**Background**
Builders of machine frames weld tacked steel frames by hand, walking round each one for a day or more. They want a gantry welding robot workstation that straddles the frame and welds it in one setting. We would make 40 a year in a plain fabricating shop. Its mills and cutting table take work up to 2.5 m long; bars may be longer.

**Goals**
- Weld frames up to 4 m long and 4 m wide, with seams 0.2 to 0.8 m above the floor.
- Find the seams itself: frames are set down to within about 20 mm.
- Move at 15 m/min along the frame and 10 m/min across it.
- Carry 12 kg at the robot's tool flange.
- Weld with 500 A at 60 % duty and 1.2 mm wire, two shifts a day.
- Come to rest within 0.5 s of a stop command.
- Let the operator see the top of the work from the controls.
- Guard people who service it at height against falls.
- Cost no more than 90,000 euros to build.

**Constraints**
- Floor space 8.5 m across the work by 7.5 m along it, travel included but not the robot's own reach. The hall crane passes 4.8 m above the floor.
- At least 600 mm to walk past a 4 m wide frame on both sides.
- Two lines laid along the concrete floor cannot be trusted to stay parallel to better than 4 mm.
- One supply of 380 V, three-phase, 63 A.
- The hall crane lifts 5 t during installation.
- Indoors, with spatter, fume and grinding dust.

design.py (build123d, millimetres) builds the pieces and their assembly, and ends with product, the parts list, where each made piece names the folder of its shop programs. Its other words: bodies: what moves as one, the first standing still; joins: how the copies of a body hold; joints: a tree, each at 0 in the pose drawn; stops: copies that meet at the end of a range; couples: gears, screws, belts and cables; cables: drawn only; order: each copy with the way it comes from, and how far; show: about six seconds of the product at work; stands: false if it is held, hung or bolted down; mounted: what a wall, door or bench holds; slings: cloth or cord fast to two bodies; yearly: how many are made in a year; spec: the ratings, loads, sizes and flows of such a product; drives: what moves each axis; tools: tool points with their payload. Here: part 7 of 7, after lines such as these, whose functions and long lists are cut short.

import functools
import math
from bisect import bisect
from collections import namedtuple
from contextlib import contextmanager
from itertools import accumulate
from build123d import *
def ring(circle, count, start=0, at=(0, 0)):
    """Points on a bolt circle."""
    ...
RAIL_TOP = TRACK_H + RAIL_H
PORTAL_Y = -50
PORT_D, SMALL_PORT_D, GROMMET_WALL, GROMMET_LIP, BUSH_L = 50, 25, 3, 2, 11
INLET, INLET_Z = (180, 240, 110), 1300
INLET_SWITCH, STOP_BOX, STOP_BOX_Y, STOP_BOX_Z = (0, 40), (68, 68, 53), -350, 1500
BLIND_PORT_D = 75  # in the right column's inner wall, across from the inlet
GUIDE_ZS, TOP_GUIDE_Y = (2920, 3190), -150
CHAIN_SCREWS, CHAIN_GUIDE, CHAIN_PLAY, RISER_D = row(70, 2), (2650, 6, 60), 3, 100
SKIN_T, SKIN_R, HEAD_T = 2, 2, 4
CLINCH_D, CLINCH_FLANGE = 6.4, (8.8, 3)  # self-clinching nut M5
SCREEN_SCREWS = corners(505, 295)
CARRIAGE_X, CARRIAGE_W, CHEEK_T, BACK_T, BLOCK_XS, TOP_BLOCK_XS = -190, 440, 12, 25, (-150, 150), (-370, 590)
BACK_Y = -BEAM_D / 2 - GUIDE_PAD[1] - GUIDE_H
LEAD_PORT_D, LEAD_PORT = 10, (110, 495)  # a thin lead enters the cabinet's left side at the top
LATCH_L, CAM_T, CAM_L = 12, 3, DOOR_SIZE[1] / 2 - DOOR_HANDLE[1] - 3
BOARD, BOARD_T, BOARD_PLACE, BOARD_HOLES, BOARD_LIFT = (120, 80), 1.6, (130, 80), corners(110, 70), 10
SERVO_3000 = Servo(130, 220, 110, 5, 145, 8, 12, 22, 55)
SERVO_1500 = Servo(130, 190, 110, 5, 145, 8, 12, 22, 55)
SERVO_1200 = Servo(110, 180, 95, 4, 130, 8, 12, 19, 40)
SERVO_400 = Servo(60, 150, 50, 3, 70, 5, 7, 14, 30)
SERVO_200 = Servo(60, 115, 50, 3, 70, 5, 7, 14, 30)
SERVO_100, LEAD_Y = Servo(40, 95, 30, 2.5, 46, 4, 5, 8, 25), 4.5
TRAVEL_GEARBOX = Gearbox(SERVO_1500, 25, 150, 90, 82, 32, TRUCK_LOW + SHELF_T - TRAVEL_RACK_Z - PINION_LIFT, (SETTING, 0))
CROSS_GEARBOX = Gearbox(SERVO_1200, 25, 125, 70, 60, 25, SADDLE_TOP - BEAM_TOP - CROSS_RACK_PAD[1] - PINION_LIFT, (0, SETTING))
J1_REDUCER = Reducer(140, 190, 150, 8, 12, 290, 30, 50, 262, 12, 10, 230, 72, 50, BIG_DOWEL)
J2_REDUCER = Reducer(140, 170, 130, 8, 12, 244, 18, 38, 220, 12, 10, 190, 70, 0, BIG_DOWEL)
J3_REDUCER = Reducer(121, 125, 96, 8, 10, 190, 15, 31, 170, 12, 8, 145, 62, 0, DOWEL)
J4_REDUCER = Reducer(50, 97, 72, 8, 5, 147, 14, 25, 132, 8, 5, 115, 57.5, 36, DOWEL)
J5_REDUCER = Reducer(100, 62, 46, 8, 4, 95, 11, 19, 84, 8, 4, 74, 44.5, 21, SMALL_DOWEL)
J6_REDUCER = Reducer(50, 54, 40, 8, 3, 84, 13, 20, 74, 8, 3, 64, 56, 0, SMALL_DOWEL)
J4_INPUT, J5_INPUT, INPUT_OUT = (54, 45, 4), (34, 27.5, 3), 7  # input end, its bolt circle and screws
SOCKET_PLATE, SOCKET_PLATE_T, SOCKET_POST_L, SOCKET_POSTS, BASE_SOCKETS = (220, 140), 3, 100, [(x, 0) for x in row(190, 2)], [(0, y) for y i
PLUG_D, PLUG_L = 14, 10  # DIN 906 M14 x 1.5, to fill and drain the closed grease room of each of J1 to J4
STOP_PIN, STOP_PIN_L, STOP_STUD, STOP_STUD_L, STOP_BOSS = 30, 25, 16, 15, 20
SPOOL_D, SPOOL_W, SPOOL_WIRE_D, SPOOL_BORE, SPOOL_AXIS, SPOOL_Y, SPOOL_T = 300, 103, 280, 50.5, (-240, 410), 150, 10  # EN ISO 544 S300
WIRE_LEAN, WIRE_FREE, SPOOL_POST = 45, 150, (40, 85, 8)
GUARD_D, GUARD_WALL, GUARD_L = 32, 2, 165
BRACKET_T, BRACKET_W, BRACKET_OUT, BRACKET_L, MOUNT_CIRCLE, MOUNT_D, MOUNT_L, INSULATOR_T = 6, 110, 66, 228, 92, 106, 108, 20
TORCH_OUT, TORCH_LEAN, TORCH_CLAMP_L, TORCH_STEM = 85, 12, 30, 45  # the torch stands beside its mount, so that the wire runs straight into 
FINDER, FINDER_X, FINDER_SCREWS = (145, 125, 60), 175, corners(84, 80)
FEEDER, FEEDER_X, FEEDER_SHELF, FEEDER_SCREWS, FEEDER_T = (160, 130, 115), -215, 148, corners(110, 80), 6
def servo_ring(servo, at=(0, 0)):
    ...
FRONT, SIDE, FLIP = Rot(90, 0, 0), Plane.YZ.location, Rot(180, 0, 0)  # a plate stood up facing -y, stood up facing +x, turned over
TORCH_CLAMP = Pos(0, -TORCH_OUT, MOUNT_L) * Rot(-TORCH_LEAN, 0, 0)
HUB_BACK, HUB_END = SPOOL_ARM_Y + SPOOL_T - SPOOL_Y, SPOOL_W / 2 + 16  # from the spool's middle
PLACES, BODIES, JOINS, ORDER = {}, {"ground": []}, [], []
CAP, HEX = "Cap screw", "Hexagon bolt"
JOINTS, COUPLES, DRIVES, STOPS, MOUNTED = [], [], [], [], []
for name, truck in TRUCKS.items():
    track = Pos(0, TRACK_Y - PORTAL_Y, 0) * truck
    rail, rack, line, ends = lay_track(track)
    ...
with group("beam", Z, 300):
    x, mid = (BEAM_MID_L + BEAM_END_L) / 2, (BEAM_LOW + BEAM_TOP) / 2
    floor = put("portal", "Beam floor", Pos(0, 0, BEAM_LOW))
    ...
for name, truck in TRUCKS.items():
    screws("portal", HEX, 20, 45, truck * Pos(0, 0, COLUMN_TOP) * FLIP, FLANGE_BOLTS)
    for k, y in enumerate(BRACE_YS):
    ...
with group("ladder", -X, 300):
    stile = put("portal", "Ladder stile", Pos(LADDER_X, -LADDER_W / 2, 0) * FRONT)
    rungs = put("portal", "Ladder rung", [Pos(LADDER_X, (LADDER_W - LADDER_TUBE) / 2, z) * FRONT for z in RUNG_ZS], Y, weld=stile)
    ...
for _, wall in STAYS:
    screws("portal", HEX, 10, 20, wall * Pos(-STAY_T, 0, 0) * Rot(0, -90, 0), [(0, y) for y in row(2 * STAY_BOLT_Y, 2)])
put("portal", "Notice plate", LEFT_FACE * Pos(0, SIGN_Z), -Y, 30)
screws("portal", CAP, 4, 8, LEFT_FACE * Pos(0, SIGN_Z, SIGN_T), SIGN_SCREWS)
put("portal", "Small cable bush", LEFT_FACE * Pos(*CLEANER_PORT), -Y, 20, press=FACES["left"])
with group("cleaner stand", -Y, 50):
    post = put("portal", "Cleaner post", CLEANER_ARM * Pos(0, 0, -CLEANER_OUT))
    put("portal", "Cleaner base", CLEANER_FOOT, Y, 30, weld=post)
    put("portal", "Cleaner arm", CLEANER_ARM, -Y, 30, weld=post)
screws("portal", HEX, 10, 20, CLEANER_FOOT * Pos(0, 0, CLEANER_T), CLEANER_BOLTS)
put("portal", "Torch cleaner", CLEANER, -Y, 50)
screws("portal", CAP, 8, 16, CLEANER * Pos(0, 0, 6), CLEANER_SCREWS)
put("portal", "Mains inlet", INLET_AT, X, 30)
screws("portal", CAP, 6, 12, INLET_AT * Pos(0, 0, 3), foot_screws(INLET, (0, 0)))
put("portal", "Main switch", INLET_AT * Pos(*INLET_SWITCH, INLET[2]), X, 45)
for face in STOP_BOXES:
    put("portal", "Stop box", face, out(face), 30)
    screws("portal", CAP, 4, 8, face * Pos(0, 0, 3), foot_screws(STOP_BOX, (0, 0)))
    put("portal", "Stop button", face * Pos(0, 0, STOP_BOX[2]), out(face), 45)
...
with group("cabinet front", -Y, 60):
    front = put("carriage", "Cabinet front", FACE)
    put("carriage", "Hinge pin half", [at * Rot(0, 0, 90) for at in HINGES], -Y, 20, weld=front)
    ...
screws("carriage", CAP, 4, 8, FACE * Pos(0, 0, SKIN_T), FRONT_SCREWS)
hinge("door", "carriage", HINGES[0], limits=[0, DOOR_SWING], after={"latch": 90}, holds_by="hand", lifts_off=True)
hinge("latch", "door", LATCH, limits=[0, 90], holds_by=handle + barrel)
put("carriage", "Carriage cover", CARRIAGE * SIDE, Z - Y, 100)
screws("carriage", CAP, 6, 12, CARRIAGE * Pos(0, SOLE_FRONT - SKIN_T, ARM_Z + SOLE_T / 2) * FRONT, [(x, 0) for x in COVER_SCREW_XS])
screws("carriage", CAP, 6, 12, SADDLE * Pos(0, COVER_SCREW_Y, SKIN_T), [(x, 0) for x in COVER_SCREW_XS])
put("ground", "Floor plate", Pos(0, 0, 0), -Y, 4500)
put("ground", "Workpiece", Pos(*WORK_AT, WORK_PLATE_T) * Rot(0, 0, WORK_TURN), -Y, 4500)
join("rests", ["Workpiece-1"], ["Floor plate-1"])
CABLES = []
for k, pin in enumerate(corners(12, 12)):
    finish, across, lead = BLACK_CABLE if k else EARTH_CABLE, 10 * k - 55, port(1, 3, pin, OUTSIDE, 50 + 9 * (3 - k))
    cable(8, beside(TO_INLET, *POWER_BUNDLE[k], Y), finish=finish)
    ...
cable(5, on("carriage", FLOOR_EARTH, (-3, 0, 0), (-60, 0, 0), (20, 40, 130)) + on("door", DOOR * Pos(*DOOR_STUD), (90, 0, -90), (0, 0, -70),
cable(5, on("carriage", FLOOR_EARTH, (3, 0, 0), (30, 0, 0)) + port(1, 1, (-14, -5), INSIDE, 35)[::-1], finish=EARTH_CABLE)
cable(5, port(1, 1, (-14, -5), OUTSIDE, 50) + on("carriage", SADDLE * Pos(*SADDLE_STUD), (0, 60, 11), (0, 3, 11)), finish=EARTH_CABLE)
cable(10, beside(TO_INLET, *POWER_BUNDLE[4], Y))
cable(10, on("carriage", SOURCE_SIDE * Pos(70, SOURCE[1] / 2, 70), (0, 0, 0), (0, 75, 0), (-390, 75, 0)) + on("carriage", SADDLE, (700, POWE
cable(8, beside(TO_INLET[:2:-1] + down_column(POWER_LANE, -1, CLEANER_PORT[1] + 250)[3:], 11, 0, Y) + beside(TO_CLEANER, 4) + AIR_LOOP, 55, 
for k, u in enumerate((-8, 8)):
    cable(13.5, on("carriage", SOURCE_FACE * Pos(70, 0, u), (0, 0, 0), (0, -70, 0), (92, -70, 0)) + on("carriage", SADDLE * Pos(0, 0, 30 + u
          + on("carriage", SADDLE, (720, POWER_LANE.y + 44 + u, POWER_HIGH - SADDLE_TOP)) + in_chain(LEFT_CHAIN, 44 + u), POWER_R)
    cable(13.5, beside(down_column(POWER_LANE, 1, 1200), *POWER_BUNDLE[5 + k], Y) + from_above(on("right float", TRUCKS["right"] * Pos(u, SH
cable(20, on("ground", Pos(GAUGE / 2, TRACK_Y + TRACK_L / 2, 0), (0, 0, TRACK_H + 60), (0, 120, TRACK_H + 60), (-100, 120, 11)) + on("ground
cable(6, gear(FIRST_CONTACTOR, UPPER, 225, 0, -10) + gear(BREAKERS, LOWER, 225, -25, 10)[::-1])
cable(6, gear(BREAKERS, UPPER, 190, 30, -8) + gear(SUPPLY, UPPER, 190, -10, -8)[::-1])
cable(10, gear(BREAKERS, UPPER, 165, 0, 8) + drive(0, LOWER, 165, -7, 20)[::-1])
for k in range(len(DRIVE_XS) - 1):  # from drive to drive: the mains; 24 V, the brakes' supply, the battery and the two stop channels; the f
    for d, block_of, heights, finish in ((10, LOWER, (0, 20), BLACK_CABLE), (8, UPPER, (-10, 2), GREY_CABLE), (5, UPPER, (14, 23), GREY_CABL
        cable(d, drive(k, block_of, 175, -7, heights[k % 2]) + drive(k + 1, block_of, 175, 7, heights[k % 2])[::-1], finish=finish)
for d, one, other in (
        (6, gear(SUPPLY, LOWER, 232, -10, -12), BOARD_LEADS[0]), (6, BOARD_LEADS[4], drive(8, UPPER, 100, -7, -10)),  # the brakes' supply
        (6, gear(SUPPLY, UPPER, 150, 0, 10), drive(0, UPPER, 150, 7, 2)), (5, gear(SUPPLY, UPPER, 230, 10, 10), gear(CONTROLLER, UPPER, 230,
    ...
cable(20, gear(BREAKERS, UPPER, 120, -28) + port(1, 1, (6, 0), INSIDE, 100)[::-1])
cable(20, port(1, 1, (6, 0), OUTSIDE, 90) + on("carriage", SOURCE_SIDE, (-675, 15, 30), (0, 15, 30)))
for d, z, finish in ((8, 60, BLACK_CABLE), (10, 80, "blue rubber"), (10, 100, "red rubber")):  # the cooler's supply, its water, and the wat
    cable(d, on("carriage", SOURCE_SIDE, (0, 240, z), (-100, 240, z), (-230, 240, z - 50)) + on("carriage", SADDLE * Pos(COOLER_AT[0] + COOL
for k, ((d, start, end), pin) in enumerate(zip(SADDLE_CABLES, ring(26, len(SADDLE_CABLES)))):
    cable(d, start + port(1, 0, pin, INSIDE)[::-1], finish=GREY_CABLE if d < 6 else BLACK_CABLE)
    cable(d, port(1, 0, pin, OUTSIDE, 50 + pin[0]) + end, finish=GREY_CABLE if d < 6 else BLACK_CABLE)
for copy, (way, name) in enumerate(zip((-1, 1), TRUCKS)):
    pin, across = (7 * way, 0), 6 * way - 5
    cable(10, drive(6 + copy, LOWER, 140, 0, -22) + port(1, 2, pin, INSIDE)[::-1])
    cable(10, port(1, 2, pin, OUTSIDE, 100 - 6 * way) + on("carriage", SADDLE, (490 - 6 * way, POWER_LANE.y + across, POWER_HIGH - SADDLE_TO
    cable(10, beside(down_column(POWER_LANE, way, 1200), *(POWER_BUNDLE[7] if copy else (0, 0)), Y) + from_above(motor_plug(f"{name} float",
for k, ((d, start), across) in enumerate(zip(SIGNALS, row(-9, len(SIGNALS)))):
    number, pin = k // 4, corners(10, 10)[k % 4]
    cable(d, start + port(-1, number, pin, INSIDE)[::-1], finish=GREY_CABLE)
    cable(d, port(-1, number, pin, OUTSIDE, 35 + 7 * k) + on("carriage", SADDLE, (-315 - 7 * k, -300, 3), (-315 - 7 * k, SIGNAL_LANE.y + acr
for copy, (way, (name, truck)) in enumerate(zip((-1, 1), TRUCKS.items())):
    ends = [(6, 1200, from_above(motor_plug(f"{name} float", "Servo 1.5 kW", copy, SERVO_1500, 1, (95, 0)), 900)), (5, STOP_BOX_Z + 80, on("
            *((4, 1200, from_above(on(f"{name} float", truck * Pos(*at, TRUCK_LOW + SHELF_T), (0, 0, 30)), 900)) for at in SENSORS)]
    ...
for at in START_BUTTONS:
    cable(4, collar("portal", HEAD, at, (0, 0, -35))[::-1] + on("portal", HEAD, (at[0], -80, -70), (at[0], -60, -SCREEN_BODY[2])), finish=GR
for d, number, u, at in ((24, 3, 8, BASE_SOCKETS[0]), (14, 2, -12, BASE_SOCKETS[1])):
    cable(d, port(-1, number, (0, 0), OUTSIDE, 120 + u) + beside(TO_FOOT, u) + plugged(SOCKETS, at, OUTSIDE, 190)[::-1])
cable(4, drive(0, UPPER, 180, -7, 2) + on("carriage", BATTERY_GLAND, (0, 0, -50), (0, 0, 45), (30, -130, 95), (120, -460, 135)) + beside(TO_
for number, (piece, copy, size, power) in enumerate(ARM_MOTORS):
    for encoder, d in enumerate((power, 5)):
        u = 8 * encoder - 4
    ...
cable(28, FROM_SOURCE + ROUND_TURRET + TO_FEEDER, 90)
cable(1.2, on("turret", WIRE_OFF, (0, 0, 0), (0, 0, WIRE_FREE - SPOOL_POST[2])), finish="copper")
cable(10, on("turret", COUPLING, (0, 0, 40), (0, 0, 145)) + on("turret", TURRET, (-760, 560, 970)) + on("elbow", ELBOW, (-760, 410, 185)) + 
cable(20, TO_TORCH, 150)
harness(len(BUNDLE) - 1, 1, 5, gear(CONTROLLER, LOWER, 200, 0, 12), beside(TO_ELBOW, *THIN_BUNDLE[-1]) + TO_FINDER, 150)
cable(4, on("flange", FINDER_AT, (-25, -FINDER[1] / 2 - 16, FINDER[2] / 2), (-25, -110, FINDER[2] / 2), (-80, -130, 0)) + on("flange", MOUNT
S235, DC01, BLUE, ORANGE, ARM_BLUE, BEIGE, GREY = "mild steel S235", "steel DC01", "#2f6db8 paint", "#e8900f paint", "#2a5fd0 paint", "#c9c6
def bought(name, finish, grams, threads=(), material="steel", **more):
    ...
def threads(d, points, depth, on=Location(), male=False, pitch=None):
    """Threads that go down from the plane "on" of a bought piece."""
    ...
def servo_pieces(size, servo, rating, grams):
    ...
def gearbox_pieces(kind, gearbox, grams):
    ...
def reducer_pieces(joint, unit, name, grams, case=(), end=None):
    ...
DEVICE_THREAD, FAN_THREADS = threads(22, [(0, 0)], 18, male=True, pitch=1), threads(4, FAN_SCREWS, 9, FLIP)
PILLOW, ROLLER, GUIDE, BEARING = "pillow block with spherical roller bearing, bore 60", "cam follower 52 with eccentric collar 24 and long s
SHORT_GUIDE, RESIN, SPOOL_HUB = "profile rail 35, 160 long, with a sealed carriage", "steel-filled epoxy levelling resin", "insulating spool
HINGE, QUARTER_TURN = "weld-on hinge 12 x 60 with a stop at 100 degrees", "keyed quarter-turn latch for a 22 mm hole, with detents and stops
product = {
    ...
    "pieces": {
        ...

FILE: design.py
        **servo_pieces("3 kW", SERVO_3000, "3 kW, 9.55 N m", 12000), **servo_pieces("1.5 kW", SERVO_1500, "1.5 kW, 4.8 N m", 9000), **servo_pieces("1.2 kW", SERVO_1200, "1.2 kW, 3.8 N m", 6500),
        **servo_pieces("400 W", SERVO_400, "400 W, 1.27 N m", 1800), **servo_pieces("200 W", SERVO_200, "200 W, 0.64 N m", 1300), **servo_pieces("100 W", SERVO_100, "100 W, 0.32 N m", 650),
        **gearbox_pieces("Travel", TRAVEL_GEARBOX, 11000), **gearbox_pieces("Cross", CROSS_GEARBOX, 7700),
        **reducer_pieces("J1", J1_REDUCER, "cycloidal reducer, hollow 120 class, 140 to 1, 1180 N m, with main bearings and seal", (17500, 5500, 200)),
        **reducer_pieces("J2", J2_REDUCER, "cycloidal reducer, 110 class, 140 to 1, 1080 N m, with main bearings and seal", (12400, 4600, 400)),
        **reducer_pieces("J3", J3_REDUCER, "cycloidal reducer, 40 class, 121 to 1, 410 N m, with main bearings and seal", (6700, 2200, 400)),
        **reducer_pieces("J4", J4_REDUCER, "strain wave reducer, hollow unit 32, 50 to 1, 76 N m, with crossed roller bearing", (3260, 900, 200), end=J4_INPUT),
        **reducer_pieces("J5", J5_REDUCER, "strain wave reducer, hollow unit 20, 100 to 1, 40 N m, with crossed roller bearing", (940, 275, 120), end=J5_INPUT),
        **reducer_pieces("J6", J6_REDUCER, "strain wave reducer, gear unit 17, 50 to 1, 16 N m, with crossed roller bearing", (700, 160, 40), threads(4, servo_ring(SERVO_100), 9, Pos(0, 0, J6_REDUCER.length))),
        "Wrist bearing outer ring": bought(BEARING, "bright steel", 50), "Wrist bearing inner ring": bought(BEARING, "bright steel", 33),
        "Wrist pulley": bought("timing pulley HTD 3M, 48 teeth, for a flanged hollow shaft", "aluminium", 30, material="aluminium"),
        "Motor pulley": bought("timing pulley HTD 3M, 48 teeth, bore 14 with keyway", "aluminium", 50, material="aluminium"),
        "Wrist belt": bought("timing belt HTD 3M, 9 wide, endless, 576 long", "black rubber", 12, material="rubber", flexible=True),
        "Encoder battery": bought("encoder backup battery pack 3.6 V, in its holder", "black plastic", 110, material="ABS"),
        "Dowel": {"bought": "ISO2338 6x14"}, **{name: {"bought": "ISO2338 " + name.split()[-1]} for name in PLACES if name.startswith("Dowel ")}, "Nut M20": {"bought": "ISO4032 M20"}, "Nut M8": {"bought": "ISO4032 M8"},
        "Anchor stud": bought("bonded anchor stud M20", "zinc steel", 98, threads(20, [(0, 0)], 40, Pos(0, 0, 40), True, 2.5)),
        **{name: {"bought": ("ISO4762 " if name.startswith(CAP) else "ISO4017 ") + name.split()[-1]} for name in PLACES if name.startswith((CAP, HEX))},
        "Torch insulator": bought("insulating flange 106 x 20 for a torch mount, with M6 inserts", "brown plastic", 150, threads(6, ring(MOUNT_CIRCLE, 4, 45), 14, Pos(0, 0, INSULATOR_T)), "bakelite"),
        "Torch mount": bought("torch mount with collision switch and offset arm", "aluminium", 1100, threads(30, [(0, 0)], TORCH_CLAMP_L, TORCH_CLAMP, pitch=1.5), "aluminium"),
        "Torch": bought("extended water-cooled MIG torch, 500 A, wire 1.2", "copper", 1500, threads(30, [(0, 0)], TORCH_CLAMP_L, Rot(-90, 0, 0), True, 1.5), "copper"),
        "Seam finder": bought("long-range laser seam finder, 24 V", "black paint", 1200, threads(5, FINDER_SCREWS, 10, FLIP), "aluminium"),
        "Wire feeder": bought("four-roll robot wire feeder, 24 V, its wire drive insulated from the case", "#3a3c44 paint", 5500, threads(6, FEEDER_SCREWS, 12), "aluminium"),
        "Welding source": bought("inverter welding source 500 A, 380 V, 31 kVA", "#1c3468 paint", 52000),
        "Torch cooler": bought("torch water cooler with flow switch", "#1c3468 paint", 18000),
        "Wire spool": bought("spool S300 with 15 kg of wire 1.2", "black plastic", 15800, material="PP"),
        "Spool axle": bought(SPOOL_HUB, "zinc steel", 480, threads(20, [(0, 0)], SPOOL_T + 20, Pos(0, 0, HUB_BACK), True, 2.5)),
        "Spool hub": bought(SPOOL_HUB, "black plastic", 260, threads(50, [(0, 0)], 16, Pos(0, 0, HUB_END), True, 3), "PA6"), "Spool nut": bought("nut for a spool hub 50", "black plastic", 45, threads(50, [(0, 0)], 14, Pos(0, 0, 14), pitch=3), "PA6"),
        "Conduit coupling": bought("insulating quick coupling M16 for a wire conduit", "black plastic", 20, threads(16, [(0, 0)], SPOOL_POST[2], male=True, pitch=2), "PA6"),
        "Stop pin": bought("stop pin 30 x 25 with a polyurethane sleeve and stud M16", "blackened steel", 120, threads(STOP_STUD, [(0, 0)], STOP_STUD_L, male=True, pitch=2)),
        "Grease plug": bought("taper screw plug DIN906 M14x1.5, steel, hexagon socket 7", "zinc steel", 9, threads(PLUG_D, [(0, 0)], PLUG_L, male=True, pitch=1.5)),
        "Shaft seal": bought("rotary shaft seal 32 x 55 x 8, FKM", "black rubber", 14, material="rubber"),
        "Wrist connector": bought("keyed plug and socket for a servo motor's power, brake and encoder leads", "black plastic", 20, material="PA6"),
        "Socket post": bought("hexagon standoff M6 x 100, male and female", "zinc steel", 66, threads(6, [(0, 0)], 8, male=True) + threads(6, [(0, 0)], 13, Pos(0, 0, SOCKET_POST_L))),
        "Lubricator": bought("automatic lubricator for guides and rack, 24 V", "black plastic", 1200, material="PA6"),
        "Torch cleaner": bought("torch cleaning station with reamer, wire cutter and spray", "#3a3c44 paint", 9000),
        "Mains inlet": bought("wall inlet 380 V 63 A with fuses, earth stud, a seat for the isolator, and couplings for gas and air", "grey plastic", 2600, threads(22, [INLET_SWITCH], 18, Pos(0, 0, INLET[2]), pitch=1), "PA6"),
        "Stop box": bought("enclosure 68 x 68 for one 22 mm device", "yellow plastic", 110, threads(22, [(0, 0)], 18, Pos(0, 0, STOP_BOX[2]), pitch=1), "PC"),
        "Light grid": bought("safety light grid 800, type 4, sender or receiver, 24 V", "yellow paint", 800, material="aluminium"),
        "Power terminal box": bought("terminal box 200 x 160 with glands, terminals to 50 mm2 and a gas union", "grey paint", 3000),
        "Signal terminal box": bought("terminal box 160 x 90 with glands, for shielded signal cables", "grey paint", 700, material="aluminium"),
        "Servo drive": bought("servo drive 380 V with fieldbus, safe stop 1, safe torque off, safely limited position and brake output", "dark grey plastic", 1600, material="PC-ABS"),
        "Breakers": bought("three-pole circuit breakers 50 A, 25 A and 6 A on one rail", "grey plastic", 1150, material="PA6"),
        "Contactor": bought("mains contactor 80 A with mirror contact, coil 24 V with varistor", "grey plastic", 1300, material="PA6"),
        "Filter fan": bought("filter fan 180, 24 V, 120 m3/h", "grey plastic", 700, FAN_THREADS, "ABS"), "Outlet filter": bought("outlet filter 180", "grey plastic", 200, FAN_THREADS, "ABS"),
        "Earth stud": bought("welding stud M6 for earthing, with washer and nut", "copper", 8),
        "Power supply": bought("power supply 24 V 20 A", "aluminium", 1300, material="aluminium"),
        "Motion controller": bought("eight-axis motion controller with I/O", "dark grey plastic", 700, material="PC-ABS"),
        "Safety relay": bought("two-channel safety relay 24 V for stop buttons and light grid, with read-back and delayed outputs", "yellow plastic", 450, material="PA6"),
        "Board pillar": bought("hexagon standoff M3 x 10, male and female", "brass", 2, threads(3, [(0, 0)], 5, male=True) + threads(3, [(0, 0)], 7, Pos(0, 0, BOARD_LIFT)), "brass"),
        "Screen": bought("panel computer with 21.5 inch touch screen, 24 V", "black plastic", 5500, threads(4, SCREEN_SCREWS, 10), "aluminium"),
        "Start button": bought("push button 22 mm, 1 NO", "green plastic", 25, DEVICE_THREAD, "PA6"), "Stop button": bought("emergency stop button 22 mm, 2 NC", "red plastic", 40, DEVICE_THREAD, "PA6"),
        "Pilot lamp": bought("pilot lamp 22 mm, 24 V", "red plastic", 15, DEVICE_THREAD, "PC"), "Main switch": bought("rotary main switch 80 A for a 22 mm hole, lockable by padlock", "#b5451e plastic", 90, DEVICE_THREAD, "PA6"),
        "Door handle": bought(QUARTER_TURN, "black paint", 130, threads(5, [(0, 0)], 14, Pos(0, 0, -LATCH_L - 0.2 - CAM_T / 2) * FLIP), "zinc"),
        "Latch barrel": bought(QUARTER_TURN, "black paint", 35, threads(22, [(0, 0)], LATCH_L, male=True, pitch=1), "zinc"), "Latch cam": bought("cam for a quarter-turn latch, square 8", "zinc steel", 48),
        "Hinge pin half": bought(HINGE, GREY, 33), "Hinge socket half": bought(HINGE, GREY, 20),
        "Door seal": bought("self-adhesive foam seal 10 x 4.5", "black rubber", 8, material="foam"),
        "Lifting eye": bought("eye bolt DIN 580 M8", "zinc steel", 55, threads(8, [(0, 0)], 13, male=True)),
        "Clinch nut": bought("self-clinching nut M5 for 2 mm sheet", "zinc steel", 1, threads(5, [(0, 0)], SKIN_T + CLINCH_FLANGE[1], Pos(0, 0, CLINCH_FLANGE[1]))),
        "Blanking plug": bought(f"push-in blanking plug for a {BLIND_PORT_D} hole", "black rubber", 20, material="rubber"),
        "Device collar": bought("fixing collar for a 22 mm device", "black plastic", 4, threads(22, [(0, 0)], 10, pitch=1), "PA6"),
        "Bulkhead connector": bought("round bulkhead connector M48 with keyed plug, to 80 A, IP65", "grey steel", 260, threads(PORT_D - 2, [(0, 0)], 16, male=True, pitch=1.5), "aluminium"),
        "Connector nut": bought("lock nut M48 x 1.5", "grey steel", 22, threads(PORT_D - 2, [(0, 0)], 8, pitch=1.5), "aluminium"),
        **{piece: bought(f"push-in cable bush for a {d} hole", "black rubber", d // 5, material="rubber") for piece, d in (("Cable bush", PORT_D), ("Feeder bush", PORT_D), ("Lead bush", LEAD_PORT_D), ("Small cable bush", SMALL_PORT_D), ("Riser bush", RISER_D), ("Harness bush", GUARD_D - 2 * GUARD_WALL))},
        "Hose ring": bought("sliding hose holder, bore 44, on a post with M8", "black plastic", 45, threads(8, [(0, 0)], 15, FLIP), "PA6"),
        "Workpiece": bought("customer's box weldment", "#3c3c3e paint", 1100000, prop=True), "Floor plate": bought("customer's floor plate", "#4a3c38 paint", 995000, prop=True),
    },
    "bodies": BODIES,
    "joins": JOINS,  # welds are MAG fillets, and butt welds between the beam's sheets
    "joints": [{"name": "travel", "type": "slide", "on": "ground", "moves": "portal", "at": [0, PORTAL_Y, RAIL_TOP], "axis": [0, 1, 0], "range": TRAVEL_RANGE},
               {"name": "cross", "type": "slide", "on": "portal", "moves": "carriage", "at": [CARRIAGE_X, BACK_Y, GUIDE_ZS[0]], "axis": [1, 0, 0], "range": CROSS_RANGE},
               *sorted(JOINTS, key=lambda joint: "range" not in joint)],
    "stops": STOPS,
    "couples": COUPLES,
    "drives": DRIVES,
    "slings": [[f"{side} {piece}-1", "portal", "carriage"] for side in ("Left", "Right") for piece in ("bellows", "cable chain")],  # the bellows stretch; the chains keep their length and roll
    "tools": [{"on": "Tool flange-1", "at": list(TOOL.position), "payload_kg": 12}],
    "cables": CABLES,
    "order": ORDER,
    "stands": False,
    "mounted": MOUNTED,
    "show": [{"move": {"J2": 4, "J3": -11, "J4": 6, "J5": 23, "J6": -83, "cross": 458, "travel": 331}, "seconds": 0.9},
             {"move": {"cross": 327, "travel": 1825}, "seconds": 1.5, "steady": True},
             {"move": {"J1": -45, "J2": 25, "J3": 10, "J4": -40, "J5": 45, "J6": 40, "cross": 1000}, "seconds": 0.8},
             {"move": {"J1": -75, "J2": 8, "J3": -13, "J4": -2, "J5": 21, "J6": 155, "cross": 375, "travel": 1882}, "seconds": 0.8},
             {"move": {"cross": 506, "travel": 388}, "seconds": 1.5, "steady": True},
             {"move": {"J1": 0, "J2": 0, "J3": 0, "J4": 0, "J5": 0, "J6": 0, "cross": 0, "travel": 0}, "seconds": 1}],
    "spec": {"grams": 8400000, "volts": 380},
}
